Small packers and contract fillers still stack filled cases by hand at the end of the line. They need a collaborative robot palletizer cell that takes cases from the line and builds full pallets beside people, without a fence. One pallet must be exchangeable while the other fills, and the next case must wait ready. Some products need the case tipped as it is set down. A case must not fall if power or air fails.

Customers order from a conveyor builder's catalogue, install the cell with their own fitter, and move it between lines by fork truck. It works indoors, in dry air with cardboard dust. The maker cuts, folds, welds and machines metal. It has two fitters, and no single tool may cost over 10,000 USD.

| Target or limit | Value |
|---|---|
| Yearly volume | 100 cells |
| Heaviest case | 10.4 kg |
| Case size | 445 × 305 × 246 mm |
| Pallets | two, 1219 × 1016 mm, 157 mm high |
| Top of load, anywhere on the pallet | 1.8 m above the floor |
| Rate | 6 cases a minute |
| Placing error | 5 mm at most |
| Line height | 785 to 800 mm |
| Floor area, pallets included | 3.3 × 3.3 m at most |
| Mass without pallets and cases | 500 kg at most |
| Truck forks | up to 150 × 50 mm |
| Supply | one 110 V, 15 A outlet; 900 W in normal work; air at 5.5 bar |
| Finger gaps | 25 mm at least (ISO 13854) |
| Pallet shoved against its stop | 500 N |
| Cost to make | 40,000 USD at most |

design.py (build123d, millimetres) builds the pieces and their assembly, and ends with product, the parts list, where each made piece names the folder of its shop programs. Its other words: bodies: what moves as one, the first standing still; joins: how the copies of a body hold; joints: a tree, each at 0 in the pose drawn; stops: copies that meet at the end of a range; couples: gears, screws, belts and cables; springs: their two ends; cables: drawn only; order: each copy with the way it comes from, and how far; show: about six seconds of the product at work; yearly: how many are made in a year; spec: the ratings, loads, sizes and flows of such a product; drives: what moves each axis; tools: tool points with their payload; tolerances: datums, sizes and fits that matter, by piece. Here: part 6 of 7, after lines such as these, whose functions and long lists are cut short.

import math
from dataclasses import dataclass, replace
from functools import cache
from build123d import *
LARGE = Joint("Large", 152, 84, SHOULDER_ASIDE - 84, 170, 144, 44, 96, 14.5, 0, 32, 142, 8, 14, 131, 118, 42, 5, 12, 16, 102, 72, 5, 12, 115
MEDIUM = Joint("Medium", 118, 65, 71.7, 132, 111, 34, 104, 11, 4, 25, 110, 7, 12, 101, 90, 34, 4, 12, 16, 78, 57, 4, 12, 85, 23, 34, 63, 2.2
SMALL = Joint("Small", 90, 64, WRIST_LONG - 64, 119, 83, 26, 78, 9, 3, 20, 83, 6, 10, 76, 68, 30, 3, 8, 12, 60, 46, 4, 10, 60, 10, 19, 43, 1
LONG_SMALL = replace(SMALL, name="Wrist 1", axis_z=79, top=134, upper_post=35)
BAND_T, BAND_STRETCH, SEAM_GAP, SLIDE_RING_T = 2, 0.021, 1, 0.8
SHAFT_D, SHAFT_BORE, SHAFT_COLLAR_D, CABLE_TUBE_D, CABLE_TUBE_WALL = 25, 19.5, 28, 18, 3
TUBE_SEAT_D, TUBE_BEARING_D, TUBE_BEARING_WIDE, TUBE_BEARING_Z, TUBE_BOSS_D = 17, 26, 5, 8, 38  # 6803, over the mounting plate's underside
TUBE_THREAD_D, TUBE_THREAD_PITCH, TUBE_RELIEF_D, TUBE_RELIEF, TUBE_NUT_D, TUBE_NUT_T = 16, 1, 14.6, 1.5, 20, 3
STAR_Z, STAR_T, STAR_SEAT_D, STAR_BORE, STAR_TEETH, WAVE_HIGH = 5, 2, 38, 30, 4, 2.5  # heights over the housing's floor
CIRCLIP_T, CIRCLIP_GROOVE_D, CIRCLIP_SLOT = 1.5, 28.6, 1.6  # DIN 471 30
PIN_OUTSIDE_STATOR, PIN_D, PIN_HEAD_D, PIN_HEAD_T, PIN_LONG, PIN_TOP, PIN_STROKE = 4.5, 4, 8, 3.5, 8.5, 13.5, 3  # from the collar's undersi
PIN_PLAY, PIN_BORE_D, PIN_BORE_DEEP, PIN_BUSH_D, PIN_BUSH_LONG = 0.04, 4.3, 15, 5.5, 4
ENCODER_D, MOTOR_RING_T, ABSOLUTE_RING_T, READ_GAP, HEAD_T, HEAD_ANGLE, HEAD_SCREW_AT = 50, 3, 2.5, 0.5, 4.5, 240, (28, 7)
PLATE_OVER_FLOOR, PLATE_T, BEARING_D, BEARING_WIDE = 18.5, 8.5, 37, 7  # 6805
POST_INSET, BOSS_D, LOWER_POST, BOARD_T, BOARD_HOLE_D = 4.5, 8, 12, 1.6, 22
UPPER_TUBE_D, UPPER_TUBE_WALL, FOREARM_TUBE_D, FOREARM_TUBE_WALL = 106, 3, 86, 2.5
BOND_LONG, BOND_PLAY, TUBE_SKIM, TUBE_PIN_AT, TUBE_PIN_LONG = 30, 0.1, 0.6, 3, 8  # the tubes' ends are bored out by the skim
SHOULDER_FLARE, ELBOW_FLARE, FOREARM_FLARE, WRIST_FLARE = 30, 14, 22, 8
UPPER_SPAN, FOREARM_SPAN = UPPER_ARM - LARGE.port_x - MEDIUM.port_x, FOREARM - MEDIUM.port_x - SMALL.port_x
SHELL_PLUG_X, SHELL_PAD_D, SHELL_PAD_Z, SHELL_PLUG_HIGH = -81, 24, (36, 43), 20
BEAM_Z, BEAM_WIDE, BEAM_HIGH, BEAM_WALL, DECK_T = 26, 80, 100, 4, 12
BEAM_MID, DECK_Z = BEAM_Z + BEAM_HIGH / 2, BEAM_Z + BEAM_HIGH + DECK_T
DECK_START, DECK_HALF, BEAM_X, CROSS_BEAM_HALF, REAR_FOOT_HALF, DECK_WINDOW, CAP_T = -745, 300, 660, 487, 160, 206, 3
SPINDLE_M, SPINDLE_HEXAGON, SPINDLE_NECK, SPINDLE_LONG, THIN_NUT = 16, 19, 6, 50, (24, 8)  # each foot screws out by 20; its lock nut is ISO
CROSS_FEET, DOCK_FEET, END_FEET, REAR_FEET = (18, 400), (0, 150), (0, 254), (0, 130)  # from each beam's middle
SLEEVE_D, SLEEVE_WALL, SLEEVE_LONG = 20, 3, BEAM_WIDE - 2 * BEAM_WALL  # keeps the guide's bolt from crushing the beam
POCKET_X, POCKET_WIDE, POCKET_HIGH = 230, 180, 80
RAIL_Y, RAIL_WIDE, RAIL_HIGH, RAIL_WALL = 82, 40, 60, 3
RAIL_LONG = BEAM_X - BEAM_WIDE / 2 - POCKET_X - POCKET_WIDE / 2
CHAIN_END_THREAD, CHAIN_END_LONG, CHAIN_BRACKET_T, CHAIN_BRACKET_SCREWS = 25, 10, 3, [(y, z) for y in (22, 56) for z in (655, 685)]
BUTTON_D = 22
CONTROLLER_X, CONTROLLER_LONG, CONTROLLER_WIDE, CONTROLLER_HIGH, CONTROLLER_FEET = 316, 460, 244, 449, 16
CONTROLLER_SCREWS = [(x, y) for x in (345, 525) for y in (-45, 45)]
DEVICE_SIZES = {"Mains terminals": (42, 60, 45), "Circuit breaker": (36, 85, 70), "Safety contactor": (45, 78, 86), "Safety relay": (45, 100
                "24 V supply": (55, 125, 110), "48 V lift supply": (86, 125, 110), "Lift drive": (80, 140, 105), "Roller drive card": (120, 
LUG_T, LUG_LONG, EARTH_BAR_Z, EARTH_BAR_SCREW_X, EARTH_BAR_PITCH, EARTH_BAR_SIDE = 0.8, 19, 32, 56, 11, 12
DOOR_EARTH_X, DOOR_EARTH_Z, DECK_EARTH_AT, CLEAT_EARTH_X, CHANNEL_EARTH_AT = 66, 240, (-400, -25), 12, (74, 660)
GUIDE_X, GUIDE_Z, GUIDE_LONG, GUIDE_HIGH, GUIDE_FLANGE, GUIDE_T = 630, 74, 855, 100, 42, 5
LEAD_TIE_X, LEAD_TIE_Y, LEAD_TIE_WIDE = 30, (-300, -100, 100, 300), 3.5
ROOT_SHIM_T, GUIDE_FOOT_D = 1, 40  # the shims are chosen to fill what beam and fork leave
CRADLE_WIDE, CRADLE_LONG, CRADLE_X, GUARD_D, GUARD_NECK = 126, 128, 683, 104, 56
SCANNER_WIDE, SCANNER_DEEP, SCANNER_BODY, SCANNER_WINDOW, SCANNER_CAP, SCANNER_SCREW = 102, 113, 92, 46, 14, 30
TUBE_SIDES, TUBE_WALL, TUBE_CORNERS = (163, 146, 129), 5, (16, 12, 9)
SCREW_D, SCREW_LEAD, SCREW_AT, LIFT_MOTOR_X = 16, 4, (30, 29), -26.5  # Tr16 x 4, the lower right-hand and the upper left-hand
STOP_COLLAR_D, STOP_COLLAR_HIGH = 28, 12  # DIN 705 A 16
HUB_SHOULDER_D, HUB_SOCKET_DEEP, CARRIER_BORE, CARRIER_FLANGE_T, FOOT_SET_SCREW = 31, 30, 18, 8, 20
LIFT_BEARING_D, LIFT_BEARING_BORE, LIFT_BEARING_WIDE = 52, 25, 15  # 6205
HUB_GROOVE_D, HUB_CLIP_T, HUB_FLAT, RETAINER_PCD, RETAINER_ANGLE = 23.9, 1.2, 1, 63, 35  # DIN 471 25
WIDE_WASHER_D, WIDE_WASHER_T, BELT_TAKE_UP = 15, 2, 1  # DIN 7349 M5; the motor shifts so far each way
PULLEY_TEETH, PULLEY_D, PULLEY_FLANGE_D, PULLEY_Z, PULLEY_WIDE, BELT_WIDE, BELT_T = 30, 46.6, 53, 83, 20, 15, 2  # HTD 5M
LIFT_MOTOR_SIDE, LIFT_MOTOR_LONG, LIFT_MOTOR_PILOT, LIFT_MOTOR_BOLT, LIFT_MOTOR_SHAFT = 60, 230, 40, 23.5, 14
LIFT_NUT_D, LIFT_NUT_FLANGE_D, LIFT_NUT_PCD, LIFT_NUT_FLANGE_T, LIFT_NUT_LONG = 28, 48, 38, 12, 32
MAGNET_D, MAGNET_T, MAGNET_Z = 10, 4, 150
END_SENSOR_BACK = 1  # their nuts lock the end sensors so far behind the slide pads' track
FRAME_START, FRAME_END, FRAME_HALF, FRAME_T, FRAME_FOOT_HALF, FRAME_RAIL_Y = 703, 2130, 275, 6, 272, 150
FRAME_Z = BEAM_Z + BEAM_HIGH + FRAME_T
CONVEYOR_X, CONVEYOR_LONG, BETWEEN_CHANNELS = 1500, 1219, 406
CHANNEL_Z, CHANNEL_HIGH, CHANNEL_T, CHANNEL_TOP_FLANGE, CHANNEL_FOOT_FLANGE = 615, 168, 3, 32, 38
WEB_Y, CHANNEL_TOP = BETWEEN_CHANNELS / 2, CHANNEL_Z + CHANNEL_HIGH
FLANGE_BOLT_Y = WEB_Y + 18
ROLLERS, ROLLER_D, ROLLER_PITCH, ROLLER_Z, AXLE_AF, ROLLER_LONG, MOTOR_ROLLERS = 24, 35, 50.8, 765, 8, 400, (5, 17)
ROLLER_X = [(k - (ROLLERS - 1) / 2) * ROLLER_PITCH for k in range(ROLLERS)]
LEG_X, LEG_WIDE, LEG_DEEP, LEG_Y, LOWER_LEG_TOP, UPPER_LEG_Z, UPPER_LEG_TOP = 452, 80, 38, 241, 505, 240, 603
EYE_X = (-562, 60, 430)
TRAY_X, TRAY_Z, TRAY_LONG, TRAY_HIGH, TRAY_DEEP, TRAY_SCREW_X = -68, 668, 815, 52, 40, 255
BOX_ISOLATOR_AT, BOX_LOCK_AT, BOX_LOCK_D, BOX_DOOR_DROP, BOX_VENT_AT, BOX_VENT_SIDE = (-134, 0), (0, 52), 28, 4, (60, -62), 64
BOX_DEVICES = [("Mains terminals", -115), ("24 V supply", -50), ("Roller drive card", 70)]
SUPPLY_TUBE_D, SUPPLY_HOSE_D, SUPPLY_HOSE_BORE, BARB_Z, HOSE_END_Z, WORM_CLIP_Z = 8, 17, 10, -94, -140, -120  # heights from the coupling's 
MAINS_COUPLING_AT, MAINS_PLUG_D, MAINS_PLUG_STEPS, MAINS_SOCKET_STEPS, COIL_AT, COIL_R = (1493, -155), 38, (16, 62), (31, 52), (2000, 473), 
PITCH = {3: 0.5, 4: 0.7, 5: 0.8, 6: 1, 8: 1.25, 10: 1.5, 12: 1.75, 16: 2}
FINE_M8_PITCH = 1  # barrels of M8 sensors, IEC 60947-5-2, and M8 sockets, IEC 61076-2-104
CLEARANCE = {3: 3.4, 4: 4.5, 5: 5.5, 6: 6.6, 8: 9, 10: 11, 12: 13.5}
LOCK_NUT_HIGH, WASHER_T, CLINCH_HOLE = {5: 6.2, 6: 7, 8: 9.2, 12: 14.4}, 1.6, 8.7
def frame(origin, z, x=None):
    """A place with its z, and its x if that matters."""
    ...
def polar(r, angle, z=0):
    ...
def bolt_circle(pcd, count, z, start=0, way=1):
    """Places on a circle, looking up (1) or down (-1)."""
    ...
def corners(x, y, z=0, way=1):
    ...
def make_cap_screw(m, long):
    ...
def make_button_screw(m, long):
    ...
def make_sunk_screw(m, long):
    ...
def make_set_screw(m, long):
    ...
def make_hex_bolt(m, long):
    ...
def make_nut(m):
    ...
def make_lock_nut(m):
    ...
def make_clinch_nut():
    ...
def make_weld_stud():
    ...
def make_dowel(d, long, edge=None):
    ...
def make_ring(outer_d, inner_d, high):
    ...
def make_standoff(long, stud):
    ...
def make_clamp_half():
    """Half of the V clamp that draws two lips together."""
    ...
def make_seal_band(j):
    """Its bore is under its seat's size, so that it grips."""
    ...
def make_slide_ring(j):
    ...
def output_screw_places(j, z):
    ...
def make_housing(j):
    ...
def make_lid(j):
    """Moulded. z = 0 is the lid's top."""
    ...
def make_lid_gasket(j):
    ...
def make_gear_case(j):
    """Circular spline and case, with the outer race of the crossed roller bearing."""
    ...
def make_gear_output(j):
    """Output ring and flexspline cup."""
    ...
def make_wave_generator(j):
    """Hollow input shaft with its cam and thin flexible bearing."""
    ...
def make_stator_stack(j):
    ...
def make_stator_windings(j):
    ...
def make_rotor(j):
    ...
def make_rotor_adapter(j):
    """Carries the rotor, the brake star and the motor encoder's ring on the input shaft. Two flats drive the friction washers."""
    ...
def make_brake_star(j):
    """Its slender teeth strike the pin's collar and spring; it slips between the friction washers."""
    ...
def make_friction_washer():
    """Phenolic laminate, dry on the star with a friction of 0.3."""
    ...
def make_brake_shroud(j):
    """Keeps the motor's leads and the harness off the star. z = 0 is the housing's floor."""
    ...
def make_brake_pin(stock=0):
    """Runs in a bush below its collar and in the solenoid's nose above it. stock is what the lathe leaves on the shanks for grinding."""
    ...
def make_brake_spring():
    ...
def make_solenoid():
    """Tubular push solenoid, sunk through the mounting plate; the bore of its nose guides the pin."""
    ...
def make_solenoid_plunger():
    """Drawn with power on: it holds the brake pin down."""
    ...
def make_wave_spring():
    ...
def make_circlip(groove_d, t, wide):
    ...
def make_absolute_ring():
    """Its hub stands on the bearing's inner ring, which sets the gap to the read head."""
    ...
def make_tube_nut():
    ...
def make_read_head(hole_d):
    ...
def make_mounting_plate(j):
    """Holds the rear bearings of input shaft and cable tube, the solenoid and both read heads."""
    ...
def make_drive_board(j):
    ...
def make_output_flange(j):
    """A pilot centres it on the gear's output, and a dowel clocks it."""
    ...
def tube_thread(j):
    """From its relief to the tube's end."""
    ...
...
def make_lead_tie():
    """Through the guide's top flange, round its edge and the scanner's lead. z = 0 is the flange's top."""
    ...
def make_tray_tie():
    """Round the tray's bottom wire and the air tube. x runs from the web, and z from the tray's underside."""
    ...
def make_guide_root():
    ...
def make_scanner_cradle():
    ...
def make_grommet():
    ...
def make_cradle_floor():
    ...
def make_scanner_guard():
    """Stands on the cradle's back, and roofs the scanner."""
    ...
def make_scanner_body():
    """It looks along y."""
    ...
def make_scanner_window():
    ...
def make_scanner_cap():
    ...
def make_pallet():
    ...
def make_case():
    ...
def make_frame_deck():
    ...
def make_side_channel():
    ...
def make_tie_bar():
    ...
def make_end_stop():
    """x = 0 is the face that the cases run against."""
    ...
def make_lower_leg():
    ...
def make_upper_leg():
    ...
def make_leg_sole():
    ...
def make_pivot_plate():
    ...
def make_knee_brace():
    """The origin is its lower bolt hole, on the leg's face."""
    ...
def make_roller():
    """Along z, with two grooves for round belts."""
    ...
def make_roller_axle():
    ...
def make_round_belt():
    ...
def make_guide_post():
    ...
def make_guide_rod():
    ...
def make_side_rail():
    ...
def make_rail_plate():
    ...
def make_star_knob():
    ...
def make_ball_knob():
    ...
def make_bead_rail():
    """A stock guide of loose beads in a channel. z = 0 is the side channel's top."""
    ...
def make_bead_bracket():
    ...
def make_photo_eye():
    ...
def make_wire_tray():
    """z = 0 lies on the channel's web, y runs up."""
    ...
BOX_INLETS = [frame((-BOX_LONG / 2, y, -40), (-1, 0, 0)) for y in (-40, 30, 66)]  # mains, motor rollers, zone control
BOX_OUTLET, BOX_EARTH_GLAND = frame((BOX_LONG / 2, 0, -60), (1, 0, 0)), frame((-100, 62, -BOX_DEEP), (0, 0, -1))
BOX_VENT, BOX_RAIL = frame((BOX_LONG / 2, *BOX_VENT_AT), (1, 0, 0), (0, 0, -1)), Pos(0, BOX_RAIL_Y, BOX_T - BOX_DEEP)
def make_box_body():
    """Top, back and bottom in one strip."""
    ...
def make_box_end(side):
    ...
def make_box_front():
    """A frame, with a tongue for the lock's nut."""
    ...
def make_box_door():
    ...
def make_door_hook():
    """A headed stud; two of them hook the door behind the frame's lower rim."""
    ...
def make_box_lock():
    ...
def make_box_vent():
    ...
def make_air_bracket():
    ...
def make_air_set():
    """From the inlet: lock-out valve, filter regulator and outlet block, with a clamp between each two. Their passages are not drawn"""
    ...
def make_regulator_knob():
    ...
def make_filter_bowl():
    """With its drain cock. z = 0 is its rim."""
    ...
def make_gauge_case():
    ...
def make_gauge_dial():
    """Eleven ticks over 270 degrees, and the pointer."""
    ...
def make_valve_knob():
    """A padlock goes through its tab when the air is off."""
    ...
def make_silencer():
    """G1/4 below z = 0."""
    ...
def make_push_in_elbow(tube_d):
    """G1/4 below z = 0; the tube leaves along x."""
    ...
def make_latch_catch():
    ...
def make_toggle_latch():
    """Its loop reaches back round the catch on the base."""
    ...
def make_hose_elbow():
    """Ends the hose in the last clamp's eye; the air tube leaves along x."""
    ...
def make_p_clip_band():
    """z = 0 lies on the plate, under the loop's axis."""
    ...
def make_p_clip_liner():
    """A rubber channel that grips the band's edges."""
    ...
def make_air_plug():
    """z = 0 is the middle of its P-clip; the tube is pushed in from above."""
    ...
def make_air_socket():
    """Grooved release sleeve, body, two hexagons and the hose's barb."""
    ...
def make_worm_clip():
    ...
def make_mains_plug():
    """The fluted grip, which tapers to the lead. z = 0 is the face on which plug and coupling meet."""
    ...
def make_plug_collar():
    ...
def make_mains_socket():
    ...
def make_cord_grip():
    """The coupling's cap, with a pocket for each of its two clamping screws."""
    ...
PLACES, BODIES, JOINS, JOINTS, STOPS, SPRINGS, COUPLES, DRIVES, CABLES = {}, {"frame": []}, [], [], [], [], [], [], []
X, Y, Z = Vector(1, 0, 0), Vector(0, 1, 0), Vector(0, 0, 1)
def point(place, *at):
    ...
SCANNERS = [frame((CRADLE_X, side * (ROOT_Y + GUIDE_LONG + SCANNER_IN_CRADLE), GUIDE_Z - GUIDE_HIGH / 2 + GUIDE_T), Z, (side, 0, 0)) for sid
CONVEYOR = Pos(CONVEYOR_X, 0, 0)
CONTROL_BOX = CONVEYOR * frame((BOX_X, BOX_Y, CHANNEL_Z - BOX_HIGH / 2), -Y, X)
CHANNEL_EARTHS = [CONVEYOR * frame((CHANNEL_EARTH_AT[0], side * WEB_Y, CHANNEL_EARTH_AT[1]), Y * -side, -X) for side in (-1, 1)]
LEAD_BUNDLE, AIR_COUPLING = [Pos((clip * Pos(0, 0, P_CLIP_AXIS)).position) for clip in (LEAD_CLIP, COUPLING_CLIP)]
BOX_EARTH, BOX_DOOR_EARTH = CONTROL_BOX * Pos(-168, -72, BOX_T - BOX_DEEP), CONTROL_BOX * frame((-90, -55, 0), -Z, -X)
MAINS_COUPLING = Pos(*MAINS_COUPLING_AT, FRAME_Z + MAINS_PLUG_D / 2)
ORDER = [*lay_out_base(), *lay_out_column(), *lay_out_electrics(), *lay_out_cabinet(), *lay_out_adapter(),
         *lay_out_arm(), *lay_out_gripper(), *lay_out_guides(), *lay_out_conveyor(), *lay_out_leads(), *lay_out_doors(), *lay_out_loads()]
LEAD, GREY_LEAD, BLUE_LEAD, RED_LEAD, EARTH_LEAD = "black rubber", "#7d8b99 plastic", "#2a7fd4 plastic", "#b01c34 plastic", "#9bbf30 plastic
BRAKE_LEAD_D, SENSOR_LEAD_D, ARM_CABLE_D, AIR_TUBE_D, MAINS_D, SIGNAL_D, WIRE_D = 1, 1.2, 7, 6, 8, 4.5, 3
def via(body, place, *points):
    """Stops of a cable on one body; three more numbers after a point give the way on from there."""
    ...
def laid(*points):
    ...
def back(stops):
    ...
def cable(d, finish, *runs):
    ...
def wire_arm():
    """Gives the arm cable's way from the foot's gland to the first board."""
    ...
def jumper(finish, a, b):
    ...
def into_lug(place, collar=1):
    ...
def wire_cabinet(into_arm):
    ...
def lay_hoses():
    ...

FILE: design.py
def wire_control_box():
    """Gives the ways from the three inlets to isolator and drive card, and from the card to the outlet."""
    terminals, supply, card = range(3)
    inside = lambda *points: via("frame", CONTROL_BOX, *points)
    gland = lambda place, aside=0: via("frame", CONTROL_BOX * place, (aside, 0, 22, 0, 0, -1), (aside, 0, -9, 0, 0, -1))
    switch = lambda side: inside((BOX_ISOLATOR_AT[0], BOX_ISOLATOR_AT[1] + side * BUTTON_D / 2, -31, 0, side, 0))

    def terminal(k, side, x=0):
        (piece, at), (_, high, deep) = BOX_DEVICES[k], DEVICE_SIZES[BOX_DEVICES[k][0]]
        return via("frame", CONTROL_BOX * BOX_RAIL, (at + x, side * high / 2, 0.45 * deep, 0, side, 0))

    cable(SIGNAL_D, LEAD, switch(1), inside((-132, 48, -70)), back(terminal(terminals, 1, -14)))
    jumper(LEAD, terminal(terminals, -1, 14), terminal(supply, -1, -14))
    jumper(BLUE_LEAD, terminal(supply, 1, 14), terminal(card, 1, -48))
    cable(WIRE_D, EARTH_LEAD, terminal(terminals, -1, -14), inside((-134, -64, -118)), into_lug(BOX_EARTH))
    cable(WIRE_D, EARTH_LEAD, terminal(terminals, -1, -6), inside((-130, -78, -70), (-136, -62, -22)), into_lug(BOX_DOOR_EARTH))
    for side, lug in zip((-1, 1), CHANNEL_EARTHS):
        cable(WIRE_D, EARTH_LEAD, terminal(terminals, 1, 8 + 4 * side), inside((-104 + 3 * side, 48, -102, 0, 1, 0)), back(gland(BOX_EARTH_GLAND, 2 * side)), laid((1478 + 4 * side, -56, 622), (1505, side * 160, CHANNEL_EARTH_AT[1])), into_lug(lug))
    to_card = lambda k, x: inside((-110, 68 + 5 * k, -44 - 4 * k), (x + 30, 68 + 5 * k, -84)) + back(terminal(card, 1, x))
    motors = [gland(BOX_INLETS[1], aside) + to_card(k, 14 * k - 24) for k, aside in enumerate((-2, 2))]
    mains = via("frame", CONTROL_BOX * BOX_INLETS[0], (0, 0, 28, 0, 0, -1), (0, 0, -12, 0, 0, -1))
    return mains + back(switch(-1)), motors, gland(BOX_INLETS[2]) + to_card(3, 14), terminal(card, 1, 40) + inside((142, 56, -88), (168, 14, -66)) + back(gland(BOX_OUTLET))


def wire_conveyor():
    deck, near = FRAME_Z + MAINS_D / 2, -WEB_Y - TRAY_DEEP / 2
    to_socket = lambda k: via("frame", SENSOR_SOCKETS[k], (0, 0, 56, 0, 0, -1))
    to_isolator, to_motor_terminals, to_zone_inputs, from_card = wire_control_box()
    in_clip = lambda k: via("frame", LEAD_BUNDLE, *[(*polar(5, 90 * k, z), 0, 0, -1) for z in (20, -12)])
    down_leg = lambda k: laid((1015, near + 6 * k, TRAY_Z + 14, -1, 0, 0), (982 - 4 * k, -249, 648)) + in_clip(1 - k) + laid((968 - 5 * k, -250, 480), (945 - 5 * k, -215, 410), (830, 20, 300 + 25 * k))
    for k, x in enumerate(EYE_X):
        tail = via("frame", CONVEYOR, (x - 6, -FLANGE_BOLT_Y - 30, CHANNEL_TOP - 34, 0, 0, -1))
        into_tray = laid((CONVEYOR_X + x - 40, near - 14, TRAY_Z + 56 - 36 * (k - 1)), (CONVEYOR_X + x - 90, near + 6 * (k - 1), TRAY_Z + 14, -1, 0, 0)) if k else laid((945, -254, 690))
        cable(SIGNAL_D, GREY_LEAD if k < 2 else LEAD, tail, into_tray, down_leg(k - 1)[2 * (not k) :], to_socket(k + 2))
    for k, (side, sits) in enumerate(zip((-1, 1), SCANNERS)):
        x, z, tied, y = GUIDE_X + (LEAD_TIE_X + GUIDE_FLANGE) / 2, GUIDE_Z - 10, GUIDE_Z + GUIDE_HIGH / 2 - GUIDE_T - SIGNAL_D / 2, lambda far: side * far
        cable(SIGNAL_D, GREY_LEAD, via("frame", sits, (0, -SCANNER_DEEP / 2, z - GUIDE_Z + GUIDE_HIGH / 2 - GUIDE_T, 0, -1, 0)),
              laid((CRADLE_X, y(ROOT_Y + GUIDE_LONG - 6), z, 0, -side, 0), (x, y(1250), tied, 0, -side, 0), (x, y(590), tied, 0, -side, 0), (712, y(515), 95), (722, y(470), 130), (690, y(430), 152), (642, y(370), DECK_Z + 4, 0, -side, 0), (642, y(200), DECK_Z + 4, 0, -side, 0)),
              laid((660, 20, DECK_Z + 4, 0.3, 1, 0), (725, 100, 165)) if side < 0 else laid((735, 165, 180), (725, 122, 240)), to_socket(k))
    cable(SIGNAL_D + 1, LEAD, back(to_socket(5)), laid((800, 40, 372), (935, -215, 425), (966, -258, 490)), back(in_clip(3)), laid((980, -256, 655), (1020, near - 8, TRAY_Z + 24, 1, 0, 0), (1232, near - 8, TRAY_Z + 20, 1, 0, -0.1), (1280, -250, 672), (1296, -250, 622), (1308, -222, 584)), to_zone_inputs)  # run and stop of both zones
    for k, roller in enumerate(MOTOR_ROLLERS):
        x, side = CONVEYOR_X + ROLLER_X[roller], 1 - 2 * k
        cable(WIRE_D, LEAD, laid((x, -WEB_Y - 9, ROLLER_Z, 0, -1, 0), (x + 6 * side, near - 6, ROLLER_Z - 24), (x + 50 * side, near - 10, TRAY_Z + 32, side, 0, 0), (1324 - 56 * side, near - 10, TRAY_Z + 28, side, 0, -0.3), (1324 - 24 * side, -250, TRAY_Z + 6), (1310 - 4 * side, -249, 618), (1316 - 3 * side, -222, 558)), to_motor_terminals[k])
    cable(MAINS_D, LEAD, via("frame", GLANDS[2], (0, 0, -12, 0, 0, 1), (0, 0, 28, 0, 0, 1)), laid((760, 50, 190), (1000, -40, 330), (1240, -150, 420), (1305, -198, 462)), to_isolator)
    cable(MAINS_D + 2, BLUE_LEAD, via("frame", INLET, (0, 0, 105, 0, 0, 1)), laid((820, -88, 150), (950, -100, deck + 1), (1100, -132, deck + 1), (1260, -178, deck + 1)), via("frame", MAINS_COUPLING, (-MAINS_PLUG_STEPS[1], 0, 0, 1, 0, 0)))
    cable(MAINS_D, RED_LEAD, via("frame", MAINS_COUPLING, (MAINS_SOCKET_STEPS[1], 0, 0, 1, 0, 0)), laid((1730, -178, deck), (1890, -162, deck), (2030, -176, deck), (2075, -225, deck), (2105, -280, deck), (2160, -330, 60), (2230, -370, 4), (2320, -410, 4)))
    turns = [(COIL_AT[0] + (COIL_R - k / 3) * math.cos(k * math.pi / 3), -252 - 0.6 * k, COIL_AT[1] + (COIL_R - k / 3) * math.sin(k * math.pi / 3)) for k in range(3, 29)]
    cable(SIGNAL_D + 1, GREY_LEAD, from_card, laid((1865, -216, 514), (1905, -248, 502), *turns))  # spare lead to the line upstream


wire_cabinet(wire_arm())
lay_hoses()
wire_conveyor()


def copies(piece, part):
    return [place * part for place in PLACES[piece]]


def made(folder, material, finish):
    return {"folder": folder, "material": material, "finish": finish}


def bought(name, material, finish, grams, *threads, **more):
    return {"bought": name, "material": material, "finish": finish, "grams": grams, **({"threads": [t for some in threads for t in some]} if threads else {}), **more}


def tapped(places, d, deep, pitch=None, male=False):
    """Threads that start at the places and run against their z."""
    return [{"male": male, "d": d, "pitch": pitch or PITCH[d], "from": point(p, 0, 0, 0), "to": point(p, 0, 0, -deep)} for p in places]


def stud(d, long, pitch=None):
    return tapped([Pos()], d, long, pitch, True)


def facing_down(*points):
    return [frame(p, -Z) for p in points]


def tube_threads(j):
    start, end = tube_thread(j)
    return tapped([Pos(0, 0, end)], TUBE_THREAD_D, end - start, TUBE_THREAD_PITCH, True)


def gear_unit(j):
    return f"strain wave reducer, joint unit size {j.gear_size}, 100 to 1, {GEAR_TORQUES[j.gear_size]}, with crossed roller output bearing and long hollow input shaft"


def motor(j):
    return f"frameless torque motor {j.stator_d} x {j.stack}, bore {j.rotor_bore}, {RATED_MOTOR[j.stator_d]} N m, 48 V, wound for {MOTOR_RPM[j.stator_d]} rpm"


def wave_spring(j):
    return f"nested wave spring {STAR_BORE} x {STAR_SEAT_D}, {j.slip_newtons} N at {WAVE_HIGH} high"


GEAR_TORQUES = {32: "high-torque type, 178 N m rated, 281 mean, 433 peak, 841 momentary", 25: "high-torque type, 87 N m rated, 140 mean, 204 peak, 369 momentary", 20: "40 N m rated, 49 mean, 82 peak, 147 momentary"}
RATED_MOTOR, MOTOR_RPM = {115: 4.3, 85: 2.4, 60: 0.5}, {115: 2000, 85: 3000, 60: 4000}
SOLENOID = "tubular push solenoid 12 x 25, M10 with guide nose, 48 V 1.5 W, stroke 3, 0.4 N open and 1.5 N shut"
ALUMINIUM, CAST, EXTRUDED, STEEL = "aluminium 6061-T6", "aluminium A356", "aluminium 6063-T6", "mild steel S235"
GREY, BLUE, BLACK, CHARCOAL, YELLOW, PALE = "#77787a paint", "#8fc4de plastic", "#1c1c1e paint", "#3c3d42 paint", "#f0c419 paint", "#cfd2cf paint"
SCANNER, LATCH = "safety laser scanner, 275 degrees, 24 V 8 W", "pull-action toggle latch with catch plate, 3 kN"
LEVELLING_FOOT = "swivel levelling foot M16 x 50, pad 100 with two anchor holes, 20 kN"
LIFT_MOTOR = "servo gear motor 48 V 400 W, planetary 5 to 1, 6 N m, with encoder and 1.3 N m brake"
LOWER_SCREW, UPPER_SCREW = [f"rolled lead screw Tr16x4 {hand}, cut to length, with stock flanged bronze nut 28 x 48 x 44" for hand in ("RH, right-hand", "LH, left-hand")]
MAINS = "mains plug and coupling, three poles, 110 V 15 A"
ROLLER, MOTOR_ROLLER = "conveyor roller 35 x 400, two grooves, sprung 8 mm hexagon axle", "brushless motor roller 35 x 400, 24 V 25 W, 1.2 N m, with Hall encoder"
CUP, AIR = "bellows suction cup 40 mm, 2.5 folds, 42 N, on a G1/8 male fitting with a self-closing check valve", "modular filter regulator G1/4 with outlet block and lock-out valve"
P_CLIP, AIR_GAUGE = "rubber-lined P-clip DIN 3016, 20 x 15, with long legs for M6", "pressure gauge 40 mm, 0 to 10 bar, G1/8 at the back"

if __name__ == "__main__":
    assembly = Compound(children=[
        *copies("Base deck", make_deck()),  # Base deck
        *copies("Column well floor", make_well_floor()),  # Column well floor
        *copies("Cross beam", make_cross_beam()),  # Cross beam
        *copies("Rear foot", make_floor_beam(REAR_FOOT_HALF, REAR_FEET)),  # Rear foot
        *copies("Fork pocket", make_box_tube(POCKET_WIDE, POCKET_HIGH, BEAM_WALL, 2 * DECK_HALF)),  # Fork pocket
        *copies("Base rail", make_box_tube(RAIL_WIDE, RAIL_HIGH, RAIL_WALL, RAIL_LONG)),  # Base rail
        *copies("Beam sleeve", make_ring(SLEEVE_D, SLEEVE_D - 2 * SLEEVE_WALL, SLEEVE_LONG)),  # Beam sleeve
        *copies("Beam cap", make_beam_cap()),  # Beam cap
        *copies("Foot boss", make_foot_boss()),  # Foot boss
        *copies("Levelling pad", make_levelling_pad()),  # Levelling pad
        *copies("Levelling spindle", make_levelling_spindle()),  # Levelling spindle
        *copies("Thin nut M16", make_thin_nut()),  # Thin nut M16
        *copies("Cabinet wrapper", make_cabinet_wrapper()),  # Cabinet wrapper
        *copies("Cabinet side", make_cabinet_side()),  # Cabinet side
        *copies("Cabinet cleat", make_cleat()),  # Cabinet cleat
        *copies("Cabinet door", make_door()),  # Cabinet door
        *copies("Door pull", make_door_pull()),  # Door pull
        *copies("Door screw", make_cap_screw(6, 10)),  # Door screw
        *copies("Door nut", make_clinch_nut()),  # Door nut
        *copies("Chain brush", make_chain_brush()),  # Chain brush
        *copies("Column collar", make_column_collar()),  # Column collar
        *copies("Washer M8", make_ring(16, 8.4, WASHER_T)),  # Washer M8
        *copies("Filter fan", make_filter_fan()),  # Filter fan
        *copies("Emergency stop button", make_stop_button()),  # Emergency stop button
        *copies("Stop button shield", make_ring(60, BUTTON_D + 0.5, 1)),  # Stop button shield
        *copies("Isolator shield", make_ring(76, BUTTON_D + 0.5, 1)),  # Isolator shield
        *copies("Main isolator", make_isolator()),  # Main isolator
        *copies("Pallet reset button", make_panel_unit(BUTTON_D, 40, (30, 9), (22, 14))),  # Pallet reset button
        *copies("Stop button", make_panel_unit(BUTTON_D, 40, (30, 9), (22, 14))),  # Stop button
        *copies("Signal lamp", make_panel_unit(BUTTON_D, 36, (50, 14), (42, 22))),  # Signal lamp
        *copies("Mains inlet", make_panel_unit(25, 24, (36, 20), (32, 75), (22, 105))),  # Mains inlet
        *copies("Sensor socket", make_panel_unit(16, 18, (20, 8), (15, 42), (10, 56))),  # Sensor socket
        *copies("Network socket", make_panel_unit(16, 18, (20, 8), (17, 22))),  # Network socket
        *copies("Cabinet gland", make_fitting(20, 12, 26, 24, 26, 13)),  # Cabinet gland
        *copies("Panel nut M12", make_panel_nut(12)),  # Panel nut M12
        *copies("Panel nut M16", make_panel_nut(16)),  # Panel nut M16
        *copies("Panel nut M20", make_panel_nut(20)),  # Panel nut M20
        *copies("Panel nut M22", make_panel_nut(22)),  # Panel nut M22
        *copies("Panel nut M25", make_panel_nut(25)),  # Panel nut M25
        *copies("Pendant hook", make_hook_pin()),  # Pendant hook
        *copies("Electrical panel", make_electrical_panel()),  # Electrical panel
        *copies("Earth lug", make_earth_lug()),  # Earth lug
        *copies("Earth lock washer", make_ring(10, 5.3, LUG_T)),  # Earth lock washer
        *copies("Earth stud", make_weld_stud()),  # Earth stud
        *copies("Earth bar", make_earth_bar()),  # Earth bar
        *copies("DIN rail", make_din_rail()),  # DIN rail
        *copies("Mains terminals", make_rail_device(*DEVICE_SIZES["Mains terminals"])),  # Mains terminals
        *copies("Circuit breaker", make_rail_device(*DEVICE_SIZES["Circuit breaker"])),  # Circuit breaker
        *copies("Safety contactor", make_rail_device(*DEVICE_SIZES["Safety contactor"])),  # Safety contactor
        *copies("Safety relay", make_rail_device(*DEVICE_SIZES["Safety relay"])),  # Safety relay
        *copies("Signal terminals", make_rail_device(*DEVICE_SIZES["Signal terminals"])),  # Signal terminals
        *copies("24 V supply", make_rail_device(*DEVICE_SIZES["24 V supply"])),  # 24 V supply
        *copies("48 V lift supply", make_rail_device(*DEVICE_SIZES["48 V lift supply"])),  # 48 V lift supply
        *copies("Lift drive", make_rail_device(*DEVICE_SIZES["Lift drive"])),  # Lift drive
        *copies("Arm controller", make_controller()),  # Arm controller
        *copies("Outer column tube", make_column_tube(0)),  # Outer column tube
        *copies("Middle column tube", make_column_tube(1)),  # Middle column tube
        *copies("Inner column tube", make_column_tube(2)),  # Inner column tube
        *copies("Column foot", make_column_foot()),  # Column foot
        *copies("Column carriage", make_carriage()),  # Column carriage

        *copies("Column nut plate", make_nut_plate()),  # Column nut plate
        *copies("Column head", make_column_head()),  # Column head
        *copies("Slide pad", make_slide_pad()),  # Slide pad
        *copies("Pad shim", make_pad_shim()),  # Pad shim
        *copies("Column hatch", make_column_hatch()),  # Column hatch
        *copies("Arm adapter", make_arm_adapter()),  # Arm adapter
        *copies("Chain holder", make_chain_holder()),  # Chain holder
        *copies("Chain bracket", make_chain_bracket()),  # Chain bracket
        *copies("Chain end", make_fitting(CHAIN_END_THREAD, 12, 30, 29, CHAIN_END_LONG, 18)),  # Chain end
        *copies("Cable tie mount", make_tie_mount()),  # Cable tie mount
        *copies("Fixed lead screw", make_lead_screw(0)),  # Fixed lead screw
        *copies("Turning lead nut", make_flange_nut(CLEARANCE[5])),  # Turning lead nut
        *copies("Lead nut carrier", make_nut_carrier()),  # Lead nut carrier
        *copies("Turning lead screw", make_lead_screw(1)),  # Turning lead screw
        *copies("Lead screw hub", make_screw_hub()),  # Lead screw hub
        *copies("Lead screw flange nut", make_flange_nut(5)),  # Lead screw flange nut
        *copies("Stop collar", make_stop_collar()),  # Stop collar
        *copies("Lift bearing outer ring", make_ring(LIFT_BEARING_D, 33.3, LIFT_BEARING_WIDE)),  # Lift bearing outer ring
        *copies("Lift bearing inner ring", make_ring(33.1, LIFT_BEARING_BORE, LIFT_BEARING_WIDE)),  # Lift bearing inner ring
        *copies("Lift motor", make_lift_motor()),  # Lift motor
        *copies("Lift motor shaft", make_lift_motor_shaft()),  # Lift motor shaft
        *copies("Screw pulley", make_pulley(LIFT_BEARING_BORE)),  # Screw pulley
        *copies("Motor pulley", make_pulley(LIFT_MOTOR_SHAFT)),  # Motor pulley
        *copies("Lift belt", make_lift_belt()),  # Lift belt
        *copies("Column end sensor", make_fitting(8, TUBE_WALL - END_SENSOR_BACK, 13, 8, 28)),  # Column end sensor
        *copies("Column magnet", make_dowel(MAGNET_D, MAGNET_T, 0.2)),  # Column magnet
        *copies("Motor key", make_key()),  # Motor key
        *copies("Lift circlip", make_circlip(HUB_GROOVE_D, HUB_CLIP_T, 3)),  # Lift circlip
        *copies("Wide washer", make_ring(WIDE_WASHER_D, 5.3, WIDE_WASHER_T)),  # Wide washer
        *copies("Arm foot", make_foot()),  # Arm foot
        *copies("Elbow housing", make_elbow()),  # Elbow housing
        *copies("Wrist 1 housing", make_housing(LONG_SMALL)),  # Wrist 1 housing
        *copies("Clamp half", make_clamp_half()),  # Clamp half
        *copies("Large housing", make_housing(LARGE)),  # Large housing
        *copies("Large lid", make_lid(LARGE)),  # Large lid
        *copies("Large lid gasket", make_lid_gasket(LARGE)),  # Large lid gasket
        *copies("Large seal band", make_seal_band(LARGE)),  # Large seal band
        *copies("Large slide ring", make_slide_ring(LARGE)),  # Large slide ring
        *copies("Large output flange", make_output_flange(LARGE)),  # Large output flange
        *copies("Large cable tube", make_cable_tube(LARGE)),  # Large cable tube
        *copies("Large rotor adapter", make_rotor_adapter(LARGE)),  # Large rotor adapter
        *copies("Large mounting plate", make_mounting_plate(LARGE)),  # Large mounting plate
        *copies("Large brake star", make_brake_star(LARGE)),  # Large brake star
        *copies("Large brake shroud", make_brake_shroud(LARGE)),  # Large brake shroud
        *copies("Large drive board", make_drive_board(LARGE)),  # Large drive board
        *copies("Large gear case", make_gear_case(LARGE)),  # Large gear case
        *copies("Large gear output", make_gear_output(LARGE)),  # Large gear output
        *copies("Large wave generator", make_wave_generator(LARGE)),  # Large wave generator
        *copies("Large stator stack", make_stator_stack(LARGE)),  # Large stator stack
        *copies("Large stator windings", make_stator_windings(LARGE)),  # Large stator windings
        *copies("Large rotor", make_rotor(LARGE)),  # Large rotor
        *copies("Medium housing", make_housing(MEDIUM)),  # Medium housing
        *copies("Medium lid", make_lid(MEDIUM)),  # Medium lid
        *copies("Medium lid gasket", make_lid_gasket(MEDIUM)),  # Medium lid gasket
        *copies("Medium seal band", make_seal_band(MEDIUM)),  # Medium seal band
        *copies("Medium slide ring", make_slide_ring(MEDIUM)),  # Medium slide ring
        *copies("Medium output flange", make_output_flange(MEDIUM)),  # Medium output flange
        *copies("Medium cable tube", make_cable_tube(MEDIUM)),  # Medium cable tube
        *copies("Medium rotor adapter", make_rotor_adapter(MEDIUM)),  # Medium rotor adapter
        *copies("Medium mounting plate", make_mounting_plate(MEDIUM)),  # Medium mounting plate
        *copies("Medium brake star", make_brake_star(MEDIUM)),  # Medium brake star
        *copies("Medium brake shroud", make_brake_shroud(MEDIUM)),  # Medium brake shroud
        *copies("Medium drive board", make_drive_board(MEDIUM)),  # Medium drive board
        *copies("Medium gear case", make_gear_case(MEDIUM)),  # Medium gear case
        *copies("Medium gear output", make_gear_output(MEDIUM)),  # Medium gear output
        *copies("Medium wave generator", make_wave_generator(MEDIUM)),  # Medium wave generator
        *copies("Medium stator stack", make_stator_stack(MEDIUM)),  # Medium stator stack
        *copies("Medium stator windings", make_stator_windings(MEDIUM)),  # Medium stator windings
        *copies("Medium rotor", make_rotor(MEDIUM)),  # Medium rotor
        *copies("Small housing", make_housing(SMALL)),  # Small housing
        *copies("Small lid", make_lid(SMALL)),  # Small lid
        *copies("Small lid gasket", make_lid_gasket(SMALL)),  # Small lid gasket
        *copies("Small seal band", make_seal_band(SMALL)),  # Small seal band
        *copies("Small slide ring", make_slide_ring(SMALL)),  # Small slide ring
        *copies("Small output flange", make_output_flange(SMALL)),  # Small output flange
        *copies("Small cable tube", make_cable_tube(SMALL)),  # Small cable tube
        *copies("Small rotor adapter", make_rotor_adapter(SMALL)),  # Small rotor adapter
        *copies("Small mounting plate", make_mounting_plate(SMALL)),  # Small mounting plate
        *copies("Small brake star", make_brake_star(SMALL)),  # Small brake star
        *copies("Small brake shroud", make_brake_shroud(SMALL)),  # Small brake shroud
        *copies("Small drive board", make_drive_board(SMALL)),  # Small drive board
        *copies("Small gear case", make_gear_case(SMALL)),  # Small gear case
        *copies("Small gear output", make_gear_output(SMALL)),  # Small gear output
        *copies("Small wave generator", make_wave_generator(SMALL)),  # Small wave generator
        *copies("Small stator stack", make_stator_stack(SMALL)),  # Small stator stack
        *copies("Small stator windings", make_stator_windings(SMALL)),  # Small stator windings
        *copies("Small rotor", make_rotor(SMALL)),  # Small rotor
        *copies("Brake pin", make_brake_pin()),  # Brake pin
        *copies("Brake pin bush", make_ring(PIN_BUSH_D, PIN_D, PIN_BUSH_LONG)),  # Brake pin bush
        *copies("Brake friction washer", make_friction_washer()),  # Brake friction washer
        *copies("Brake spring", make_brake_spring()),  # Brake spring
        *copies("Brake solenoid", make_solenoid()),  # Brake solenoid
        *copies("Brake solenoid plunger", make_solenoid_plunger()),  # Brake solenoid plunger
        *copies("Large brake wave spring", make_wave_spring()),  # Large brake wave spring
        *copies("Medium brake wave spring", make_wave_spring()),  # Medium brake wave spring
        *copies("Small brake wave spring", make_wave_spring()),  # Small brake wave spring
        *copies("Lid screw", make_cap_screw(3, 8)),  # Lid screw
        *copies("Brake circlip", make_circlip(CIRCLIP_GROOVE_D, CIRCLIP_T, 3.5)),  # Brake circlip
        *copies("Input bearing outer ring", make_ring(BEARING_D, 29, BEARING_WIDE)),  # Input bearing outer ring
        *copies("Input bearing inner ring", make_ring(28.8, SHAFT_D, BEARING_WIDE)),  # Input bearing inner ring
        *copies("Tube bearing outer ring", make_ring(TUBE_BEARING_D, 20.1, TUBE_BEARING_WIDE)),  # Tube bearing outer ring
        *copies("Tube bearing inner ring", make_ring(19.9, TUBE_SEAT_D, TUBE_BEARING_WIDE)),  # Tube bearing inner ring
        *copies("Motor encoder ring", make_ring(ENCODER_D, STAR_BORE, MOTOR_RING_T)),  # Motor encoder ring
        *copies("Motor encoder head", make_read_head(3)),  # Motor encoder head
        *copies("Absolute encoder ring", make_absolute_ring()),  # Absolute encoder ring
        *copies("Encoder nut", make_tube_nut()),  # Encoder nut
        *copies("Absolute encoder head", make_read_head(CLEARANCE[3])),  # Absolute encoder head
        *copies("Plate standoff", make_standoff(LOWER_POST, 14)),  # Plate standoff
        *copies("Lid standoff 12", make_standoff(12, 6)),  # Lid standoff 12
        *copies("Lid standoff 20", make_standoff(20, 6)),  # Lid standoff 20
        *copies("Lid standoff 35", make_standoff(35, 6)),  # Lid standoff 35
        *copies("Lid standoff 40", make_standoff(40, 6)),  # Lid standoff 40
        *copies("Upper arm tube", make_link_tube(UPPER_TUBE_D, UPPER_TUBE_WALL, UPPER_SPAN - SHOULDER_FLARE - ELBOW_FLARE)),  # Upper arm tube
        *copies("Forearm tube", make_link_tube(FOREARM_TUBE_D, FOREARM_TUBE_WALL, FOREARM_SPAN - FOREARM_FLARE - WRIST_FLARE)),  # Forearm tube
        *copies("Upper arm shoulder end", make_link_end(LARGE, UPPER_TUBE_D, UPPER_TUBE_WALL, SHOULDER_FLARE)),  # Upper arm shoulder end
        *copies("Upper arm elbow end", make_link_end(MEDIUM, UPPER_TUBE_D, UPPER_TUBE_WALL, ELBOW_FLARE)),  # Upper arm elbow end
        *copies("Forearm elbow end", make_link_end(MEDIUM, FOREARM_TUBE_D, FOREARM_TUBE_WALL, FOREARM_FLARE)),  # Forearm elbow end
        *copies("Forearm wrist end", make_link_end(SMALL, FOREARM_TUBE_D, FOREARM_TUBE_WALL, WRIST_FLARE)),  # Forearm wrist end
        *copies("Upper arm hose clamp", make_hose_clamp(UPPER_TUBE_D)),  # Upper arm hose clamp
        *copies("Forearm hose clamp", make_hose_clamp(FOREARM_TUBE_D)),  # Forearm hose clamp
        *copies("Tool housing", make_tool_housing()),  # Tool housing
        *copies("Tool board", make_tool_board()),  # Tool board
        *copies("Force torque sensor", make_force_sensor()),  # Force torque sensor
        *copies("Tool socket", make_fitting(8, 7, 10, 9, 16)),  # Tool socket
        *copies("Small gland", make_fitting(12, 9, 16, 15, 22, 8)),  # Small gland
        *copies("Clocking dowel", make_dowel(4, 12)),  # Clocking dowel
        *copies("Link pin", make_dowel(4, TUBE_PIN_LONG)),  # Link pin
        *copies("Foot dowel", make_dowel(8, 20)),  # Foot dowel
        *copies("Flange dowel", make_dowel(6, 14)),  # Flange dowel
        *copies("Gripper bar", make_gripper_bar()),  # Gripper bar
        *copies("Gripper post", make_gripper_post()),  # Gripper post
        *copies("Vacuum cover", make_vacuum_cover()),  # Vacuum cover
        *copies("Chamber gasket", make_chamber_gasket()),  # Chamber gasket
        *copies("Cup plate", make_cup_plate()),  # Cup plate
        *copies("Gripper shell", make_gripper_shell()),  # Gripper shell
        *copies("Gripper plug", make_fitting(12, 13, 14, 11, SHELL_PLUG_HIGH, 4)),  # Gripper plug
        *copies("Vacuum ejector", make_ejector()),  # Vacuum ejector
        *copies("Ejector O-ring", make_port_ring()),  # Ejector O-ring
        *copies("Chamber screw", make_cap_screw(5, 16)),  # Chamber screw
        *copies("Suction cup fitting", make_cup_fitting()),  # Suction cup fitting
        *copies("Suction cup", make_bellows_cup()),  # Suction cup
        *copies("Gripper air fitting", make_fitting(10, 7, 12, 12, 14, 6.2)),  # Gripper air fitting
        *copies("Pallet guide", make_guide_channel()),  # Pallet guide
        *copies("Stop strip", make_stop_strip()),  # Stop strip
        *copies("Lead tie", make_lead_tie()),  # Lead tie
        *copies("Guide root", make_guide_root()),  # Guide root
        *copies("Scanner cradle", make_scanner_cradle()),  # Scanner cradle
        *copies("Cradle floor", make_cradle_floor()),  # Cradle floor
        *copies("Guide foot", make_ring(GUIDE_FOOT_D, GUIDE_FOOT_D - 2 * SLEEVE_WALL, GUIDE_Z - GUIDE_HIGH / 2)),  # Guide foot
        *copies("Root shim", make_ring(24, 13, ROOT_SHIM_T)),  # Root shim
        *copies("Scanner guard", make_scanner_guard()),  # Scanner guard
        *copies("Cable grommet", make_grommet()),  # Cable grommet
        *copies("Scanner body", make_scanner_body()),  # Scanner body
        *copies("Scanner window", make_scanner_window()),  # Scanner window
        *copies("Scanner cap", make_scanner_cap()),  # Scanner cap
        *copies("Conveyor frame deck", make_frame_deck()),  # Conveyor frame deck
        *copies("Conveyor frame foot", make_frame_foot()),  # Conveyor frame foot
        *copies("Conveyor end foot", make_floor_beam(FRAME_FOOT_HALF, END_FEET)),  # Conveyor end foot
        *copies("Docking pin", make_docking_pin()),  # Docking pin
        *copies("Conveyor frame rail", make_box_tube(RAIL_WIDE, RAIL_HIGH, RAIL_WALL, FRAME_END - FRAME_START - 2 * BEAM_WIDE - 4)),  # Conveyor frame rail
        *copies("Leg tie", make_box_tube(RAIL_WIDE, RAIL_WIDE, RAIL_WALL, 2 * (LEG_Y - 2 * CHANNEL_T))),  # Leg tie
        *copies("Side channel", make_side_channel()),  # Side channel
        *copies("Tie bar", make_tie_bar()),  # Tie bar
        *copies("Lower leg", make_lower_leg()),  # Lower leg
        *copies("Upper leg", make_upper_leg()),  # Upper leg
        *copies("Leg sole", make_leg_sole()),  # Leg sole
        *copies("Pivot plate", make_pivot_plate()),  # Pivot plate
        *copies("Knee brace", make_knee_brace()),  # Knee brace
        *copies("End stop", make_end_stop()),  # End stop
        *copies("Guide post", make_guide_post()),  # Guide post
        *copies("Guide rod", make_guide_rod()),  # Guide rod
        *copies("Side rail", make_side_rail()),  # Side rail
        *copies("Rail plate", make_rail_plate()),  # Rail plate
        *copies("Roller", make_roller()),  # Roller
        *copies("Roller axle", make_roller_axle()),  # Roller axle
        *copies("Motor roller", make_roller()),  # Motor roller
        *copies("Motor roller axle", make_roller_axle()),  # Motor roller axle
        *copies("Round belt", make_round_belt()),  # Round belt
        *copies("Star knob", make_star_knob()),  # Star knob
        *copies("Rod knob", make_ball_knob()),  # Rod knob
        *copies("Bead rail", make_bead_rail()),  # Bead rail
        *copies("Bead rail bracket", make_bead_bracket()),  # Bead rail bracket
        *copies("Photo eye", make_photo_eye()),  # Photo eye
        *copies("Wire tray", make_wire_tray()),  # Wire tray
        *copies("Tray tie", make_tray_tie()),  # Tray tie
        *copies("Control box body", make_box_body()),  # Control box body
        *copies("Control box left end", make_box_end(-1)),  # Control box left end
        *copies("Control box right end", make_box_end(1)),  # Control box right end
        *copies("Control box front", make_box_front()),  # Control box front
        *copies("Control box door", make_box_door()),  # Control box door
        *copies("Door hook", make_door_hook()),  # Door hook
        *copies("Control box vent", make_box_vent()),  # Control box vent
        *copies("Roller drive card", make_rail_device(*DEVICE_SIZES["Roller drive card"])),  # Roller drive card
        *copies("Control box switch", make_isolator()),  # Control box switch
        *copies("Control box lock", make_box_lock()),  # Control box lock
        *copies("Air set bracket", make_air_bracket()),  # Air set bracket
        *copies("Air set", make_air_set()),  # Air set
        *copies("Regulator knob", make_regulator_knob()),  # Regulator knob
        *copies("Filter bowl", make_filter_bowl()),  # Filter bowl
        *copies("Air gauge", make_gauge_case()),  # Air gauge
        *copies("Air gauge dial", make_gauge_dial()),  # Air gauge dial
        *copies("Lock-out knob", make_valve_knob()),  # Lock-out knob
        *copies("Valve silencer", make_silencer()),  # Valve silencer
        *copies("Outlet elbow", make_push_in_elbow(AIR_TUBE_D)),  # Outlet elbow
        *copies("Inlet elbow", make_push_in_elbow(SUPPLY_TUBE_D)),  # Inlet elbow
        *copies("Toggle latch", make_toggle_latch()),  # Toggle latch
        *copies("Latch catch", make_latch_catch()),  # Latch catch
        *copies("Mains plug", make_mains_plug()),  # Mains plug
        *copies("Mains plug collar", make_plug_collar()),  # Mains plug collar
        *copies("Mains coupling", make_mains_socket()),  # Mains coupling
        *copies("Mains coupling cap", make_cord_grip()),  # Mains coupling cap
        *copies("Air plug", make_air_plug()),  # Air plug
        *copies("Air coupling", make_air_socket()),  # Air coupling
        *copies("Air hose end", make_ring(SUPPLY_HOSE_D, SUPPLY_HOSE_BORE, BARB_Z - HOSE_END_Z)),  # Air hose end
        *copies("Hose clip", make_worm_clip()),  # Hose clip
        *copies("P-clip band", make_p_clip_band()),  # P-clip band
        *copies("P-clip liner", make_p_clip_liner()),  # P-clip liner
        *copies("Hose elbow", make_hose_elbow()),  # Hose elbow
        *copies("Pallet", make_pallet()),  # Pallet
        *copies("Case", make_case()),  # Case
        *copies("Button screw M5x10", make_button_screw(5, 10)),  # Button screw M5x10
        *copies("Button screw M5x8", make_button_screw(5, 8)),  # Button screw M5x8
        *copies("Set screw M5x8", make_set_screw(5, 8)),  # Set screw M5x8
        *copies("Cap screw M5x35", make_cap_screw(5, 35)),  # Cap screw M5x35
        *copies("Countersunk screw M6x16", make_sunk_screw(6, 16)),  # Countersunk screw M6x16
        *copies("Button screw M4x6", make_button_screw(4, 6)),  # Button screw M4x6
        *copies("Button screw M4x8", make_button_screw(4, 8)),  # Button screw M4x8
        *copies("Cap screw M10x25", make_cap_screw(10, 25)),  # Cap screw M10x25
        *copies("Cap screw M10x30", make_cap_screw(10, 30)),  # Cap screw M10x30
        *copies("Lock nut M5", make_lock_nut(5)),  # Lock nut M5
        *copies("Button screw M5x16", make_button_screw(5, 16)),  # Button screw M5x16
        *copies("Cap screw M6x12", make_cap_screw(6, 12)),  # Cap screw M6x12
        *copies("Set screw M6x6", make_set_screw(6, 6)),  # Set screw M6x6
        *copies("Set screw M8x20", make_set_screw(8, FOOT_SET_SCREW)),  # Set screw M8x20
        *copies("Hex bolt M6x20", make_hex_bolt(6, 20)),  # Hex bolt M6x20
        *copies("Lock nut M6", make_lock_nut(6)),  # Lock nut M6
        *copies("Hex bolt M8x25", make_hex_bolt(8, 25)),  # Hex bolt M8x25
        *copies("Cap screw M8x25", make_cap_screw(8, 25)),  # Cap screw M8x25
        *copies("Cap screw M5x16", make_cap_screw(5, 16)),  # Cap screw M5x16
        *copies("Cap screw M5x12", make_cap_screw(5, 12)),  # Cap screw M5x12
        *copies("Cap screw M3x16", make_cap_screw(3, 16)),  # Cap screw M3x16
        *copies("Cap screw M3x6", make_cap_screw(3, 6)),  # Cap screw M3x6
        *copies("Cap screw M4x16", make_cap_screw(4, 16)),  # Cap screw M4x16
        *copies("Cap screw M4x12", make_cap_screw(4, 12)),  # Cap screw M4x12
        *copies("Cap screw M3x12", make_cap_screw(3, 12)),  # Cap screw M3x12
        *copies("Cap screw M4x10", make_cap_screw(4, 10)),  # Cap screw M4x10
        *copies("Countersunk screw M4x12", make_sunk_screw(4, 12)),  # Countersunk screw M4x12
        *copies("Countersunk screw M3x10", make_sunk_screw(3, 10)),  # Countersunk screw M3x10
        *copies("Countersunk screw M4x16", make_sunk_screw(4, 16)),  # Countersunk screw M4x16
        *copies("Cap screw M5x20", make_cap_screw(5, 20)),  # Cap screw M5x20
        *copies("Cap screw M6x16", make_cap_screw(6, 16)),  # Cap screw M6x16
        *copies("Button screw M6x16", make_button_screw(6, 16)),  # Button screw M6x16
        *copies("Hex bolt M12x120", make_hex_bolt(12, 120)),  # Hex bolt M12x120
        *copies("Lock nut M12", make_lock_nut(12)),  # Lock nut M12
        *copies("Button screw M6x20", make_button_screw(6, 20)),  # Button screw M6x20
        *copies("Hex bolt M8x16", make_hex_bolt(8, 16)),  # Hex bolt M8x16
        *copies("Lock nut M8", make_lock_nut(8)),  # Lock nut M8
        *copies("Nut M5", make_nut(5)),  # Nut M5
        *copies("Hex bolt M8x20", make_hex_bolt(8, 20)),  # Hex bolt M8x20
        *copies("Countersunk screw M6x25", make_sunk_screw(6, 25)),  # Countersunk screw M6x25
    ])

product = {
    "name": "Collaborative robot palletizer cell",
    "yearly": 100,
    "pieces": {
        "Base deck": made("base_deck", STEEL, BLACK),
        "Column well floor": made("column_well_floor", STEEL, BLACK),
        "Cross beam": made("cross_beam", STEEL, BLACK),
        "Rear foot": made("rear_foot", STEEL, BLACK),
        "Fork pocket": made("fork_pocket", STEEL, BLACK),
        "Base rail": made("base_rail", STEEL, BLACK),
        "Beam sleeve": made("beam_sleeve", STEEL, BLACK),
        "Beam cap": made("beam_cap", STEEL, BLACK),
        "Foot boss": made("foot_boss", STEEL, BLACK),
        "Levelling pad": bought(LEVELLING_FOOT, "steel", "black paint", 340),
        "Levelling spindle": bought(LEVELLING_FOOT, "steel", "zinc steel", 90, tapped([Pos(0, 0, SPINDLE_TOP)], SPINDLE_M, SPINDLE_LONG, male=True)),
        "Thin nut M16": {"bought": "ISO4035 M16"},
        "Cabinet wrapper": made("cabinet_wrapper", STEEL, CHARCOAL),
        "Cabinet side": made("cabinet_side", STEEL, CHARCOAL),
        "Cabinet cleat": made("cabinet_cleat", STEEL, CHARCOAL),
        "Cabinet door": made("cabinet_door", STEEL, CHARCOAL),
        "Door pull": bought("snap-in recessed pull 136 x 34", "ABS", "black plastic", 18),
        "Door screw": {"bought": "ISO4762 M6x10", "finish": "blackened steel"},
        "Door nut": {"bought": "CLINCH M6"},
        "Chain brush": bought("brush ring with a 48 mm rim, glued in from below, for a 40 mm hole in 3 mm sheet, bristles closing on 24", "rubber", "black rubber", 6),
        "Column collar": made("column_collar", "foam", "black rubber"),
        "Washer M8": {"bought": "ISO7089 M8"},
        "Filter fan": bought("slim filter fan 220 mm, 24 V 6 W, with guard", "ABS", "black plastic", 600),
        "Emergency stop button": bought("emergency stop mushroom button, 22 mm, two NC contacts, 24 V", "PC", "red plastic", 60, stud(22, 20, 1.5)),
        "Stop button shield": bought("legend plate 60 mm", "PC", "yellow plastic", 3),
        "Isolator shield": bought("isolator front plate 76 mm", "PC", "yellow plastic", 5),
        "Main isolator": bought("rotary isolator switch, two poles, 110 V 20 A, 22 mm hole", "PC", "red plastic", 130, stud(22, 20, 1.5)),
        "Pallet reset button": bought("lit push button 22 mm, 24 V, blue", "PC", "blue plastic", 40, stud(22, 20, 1.5)),
        "Stop button": bought("push button 22 mm, 24 V, red", "PC", "red plastic", 40, stud(22, 20, 1.5)),
        "Signal lamp": bought("LED signal lamp 50 mm, 24 V 1 W", "PC", "#efe9b8 plastic", 45, stud(22, 20, 1.5)),
        "Mains inlet": bought("mains inlet with screwed plug, three poles, 110 V 15 A", "PA6", "yellow plastic", 110, stud(25, 15, 1.5)),
        "Sensor socket": bought("M12 panel socket with plug, eight poles, 24 V", "brass", "nickel", 30, stud(16, 12, 1.5)),
        "Network socket": bought("M12 network panel socket, D-coded, with its cap", "brass", "nickel", 22, stud(16, 12, 1.5)),
        "Cabinet gland": bought("bulkhead gland M20", "brass", "nickel", 35, stud(20, 12, 1.5)),
        "Panel nut M12": bought("panel lock nut M12x1.5", "brass", "nickel", 4, tapped([Pos()], 12, 5, 1.5)),
        "Panel nut M16": bought("panel lock nut M16x1.5", "brass", "nickel", 5, tapped([Pos()], 16, 5, 1.5)),
        "Panel nut M20": bought("panel lock nut M20x1.5", "brass", "nickel", 6, tapped([Pos()], 20, 5, 1.5)),
        "Panel nut M22": bought("panel lock nut M22x1.5", "brass", "nickel", 7, tapped([Pos()], 22, 5, 1.5)),
        "Panel nut M25": bought("panel lock nut M25x1.5", "brass", "nickel", 8, tapped([Pos()], 25, 5, 1.5)),
        "Pendant hook": bought("headed hanging stud M6", "stainless steel", "steel", 25, stud(6, 12)),
        "Electrical panel": made("electrical_panel", "galvanised steel DX51D", "zinc steel"),
        "Earth lug": bought("crimp ring terminal M5, 2.5 mm2", "copper", "tin", 1),
        "Earth lock washer": bought("serrated lock washer DIN 6798 A 5.3", "spring steel", "zinc steel", 0.3),
        "Earth stud": bought("weld stud M5 x 12, ISO 13918 PT, steel 4.8, copper plated", "mild steel S235", "copper plated steel", 1.6, tapped([Pos(0, 0, 12)], 5, 11, male=True)),
        "Earth bar": bought("earth terminal bar, eight ways of 4 mm2", "brass", "brass", 110),
        "DIN rail": bought("DIN rail 35 x 7.5, 310 long", "steel", "zinc steel", 105),
        "Mains terminals": bought("rail terminal blocks 4 mm2, live, neutral and earth", "PC", "grey plastic", 90),
        "Circuit breaker": bought("circuit breaker, two poles, 110 V 15 A", "PC", "white plastic", 230),
        "Safety contactor": bought("safety contactor 20 A, coil 24 V 3 W", "PC", "grey plastic", 340),
        "Safety relay": bought("safety controller, two channels, 24 V 5 W", "PC", "yellow plastic", 300),
        "Signal terminals": bought("rail terminal blocks 1.5 mm2, 24 V", "PC", "grey plastic", 80),
        "24 V supply": bought("rail power supply 110 V to 24 V 120 W", "PC", "aluminium", 650),
        "48 V lift supply": bought("rail power supply 110 V to 48 V 480 W", "PC", "aluminium", 1500),
        "Lift drive": bought("servo drive 48 V 20 A with safe torque off and brake output", "PC", "black plastic", 800),
        "Arm controller": bought("robot controller with safety board, fan and 48 V supply, 110 V 615 W", "steel", "light grey paint", 12000, tapped(facing_down(*[(x - CONTROLLER_X, y, 0) for x, y in CONTROLLER_SCREWS]), 6, 14)),
        "Outer column tube": made("outer_column_tube", EXTRUDED, "aluminium"),
        "Middle column tube": made("middle_column_tube", EXTRUDED, "aluminium"),
        "Inner column tube": made("inner_column_tube", EXTRUDED, "aluminium"),
        "Column foot": made("column_foot", ALUMINIUM, "aluminium"),
        "Column carriage": made("column_carriage", ALUMINIUM, "aluminium"),
        "Column nut plate": made("column_nut_plate", ALUMINIUM, "aluminium"),
        "Column head": made("column_head", ALUMINIUM, "aluminium"),
        "Slide pad": made("slide_pad", "acetal (POM)", "white plastic"),
        "Pad shim": made("pad_shim", "stainless steel 304", "steel"),
        "Column hatch": made("column_hatch", "aluminium 5052-H32", "aluminium"),
        "Arm adapter": made("arm_adapter", STEEL, YELLOW),
        "Chain holder": made("chain_holder", STEEL, BLACK),
        "Chain bracket": made("chain_bracket", "galvanised steel DX51D", "zinc steel"),
        "Chain end": bought("end gland M25 with strain relief, for round energy chain 24", "PA6", "black plastic", 9, stud(CHAIN_END_THREAD, 12, 1.5)),
        "Cable tie mount": bought("screw-on cable tie mount with its tie, for 7 mm cable", "PA6", "white plastic", 0.6),
        "Fixed lead screw": bought(LOWER_SCREW, "steel", "steel", 720),
        "Turning lead nut": bought(LOWER_SCREW, "bronze", "bronze", 270),
        "Lead nut carrier": made("lead_nut_carrier", "steel C45", "blackened steel"),
        "Turning lead screw": bought(UPPER_SCREW, "steel", "steel", 650),
        "Lead screw hub": made("lead_screw_hub", "steel C45", "blackened steel"),
        "Lead screw flange nut": bought(UPPER_SCREW, "bronze", "bronze", 270, tapped(bolt_circle(LIFT_NUT_PCD, 4, 0), 5, LIFT_NUT_FLANGE_T)),
        "Stop collar": bought("shaft collar DIN 705 A 16, 28 x 12", "steel", "zinc steel", 37, tapped(collar_screw(STOP_COLLAR_D / 2), 6, (STOP_COLLAR_D - SCREW_D) / 2)),
        "Lift bearing outer ring": {"bought": "BEARING 6205"},
        "Lift bearing inner ring": {"bought": "BEARING 6205"},
        "Lift motor": bought(LIFT_MOTOR, "aluminium", "black paint", 2700, tapped(corners(LIFT_MOTOR_BOLT, LIFT_MOTOR_BOLT, 0, -1), 5, 12)),
        "Lift motor shaft": bought(LIFT_MOTOR, "steel", "steel", 100),
        "Screw pulley": bought("timing pulley HTD 5M, 30 teeth, bore 25, two M5 holes", "aluminium", "aluminium", 60, tapped(pulley_screws(PULLEY_D / 2), 5, (PULLEY_D - LIFT_BEARING_BORE) / 2)),
        "Motor pulley": bought("timing pulley HTD 5M, 30 teeth, bore 14, keyway, two M5 holes", "aluminium", "aluminium", 80, tapped(pulley_screws(PULLEY_D / 2), 5, (PULLEY_D - LIFT_MOTOR_SHAFT) / 2)),
        "Lift belt": bought("timing belt HTD 5M, 15 wide, 335 long", "rubber", "black rubber", 20),
        "Column end sensor": bought("magnetic end sensor M8x1 with its nut, 24 V, normally closed, 10 mm range", "brass", "nickel", 15, stud(8, TUBE_WALL - END_SENSOR_BACK, FINE_M8_PITCH)),
        "Column magnet": {"bought": "MAGNET 10x4"},
        "Motor key": bought("parallel key DIN6885 A 5 x 5 x 16, steel C45", "steel C45", "steel", 3),
        "Lift circlip": bought("shaft circlip DIN 471 25 x 1.2, groove 23.9 x 1.3", "spring steel", "blackened spring steel", 1.9),
        "Wide washer": bought("thick washer DIN 7349 M5, 15 x 2, zinc steel", "steel", "zinc steel", 2.4),
        "Arm foot": made("arm_foot", ALUMINIUM, "aluminium"),
        "Elbow housing": made("elbow_housing", CAST, GREY),
        "Wrist 1 housing": made("wrist_1_housing", CAST, GREY),
        "Clamp half": made("clamp_half", "aluminium 7075-T6", "aluminium"),
        "Large housing": made("large_housing", CAST, GREY),
        "Large lid": made("large_lid", "ABS", BLUE),
        "Large lid gasket": made("large_lid_gasket", "foam", "black rubber"),
        "Large seal band": made("large_seal_band", "rubber NBR", "black rubber"),
        "Large slide ring": made("large_slide_ring", "PTFE", "white plastic"),
        "Large output flange": made("large_output_flange", ALUMINIUM, "aluminium"),
        "Large cable tube": made("large_cable_tube", ALUMINIUM, "aluminium") | {"threads": tube_threads(LARGE)},
        "Large rotor adapter": made("large_rotor_adapter", ALUMINIUM, "aluminium"),
        "Large mounting plate": made("large_mounting_plate", ALUMINIUM, "aluminium"),
        "Large brake star": made("large_brake_star", "steel C45", "blackened steel"),
        "Large brake shroud": made("large_brake_shroud", "PA12", "white plastic"),
        "Large drive board": made("large_drive_board", "FR4", "green"),
        "Large gear case": bought(gear_unit(LARGE), "alloy steel", "grey steel", 1700),
        "Large gear output": bought(gear_unit(LARGE), "alloy steel", "bright steel", 900, tapped(output_screw_places(LARGE, -SEAM_GAP), LARGE.out_m, 2.2 * LARGE.out_m)),

        "Large wave generator": bought(gear_unit(LARGE), "alloy steel", "bright steel", 330),
        "Large stator stack": bought(motor(LARGE), "laminated silicon steel", "steel", 549),
        "Large stator windings": bought(motor(LARGE), "copper, potted", "copper", 370),
        "Large rotor": bought(motor(LARGE), "steel ring with neodymium magnets", "nickel", 367),
        "Medium housing": made("medium_housing", CAST, GREY),
        "Medium lid": made("medium_lid", "ABS", BLUE),
        "Medium lid gasket": made("medium_lid_gasket", "foam", "black rubber"),
        "Medium seal band": made("medium_seal_band", "rubber NBR", "black rubber"),
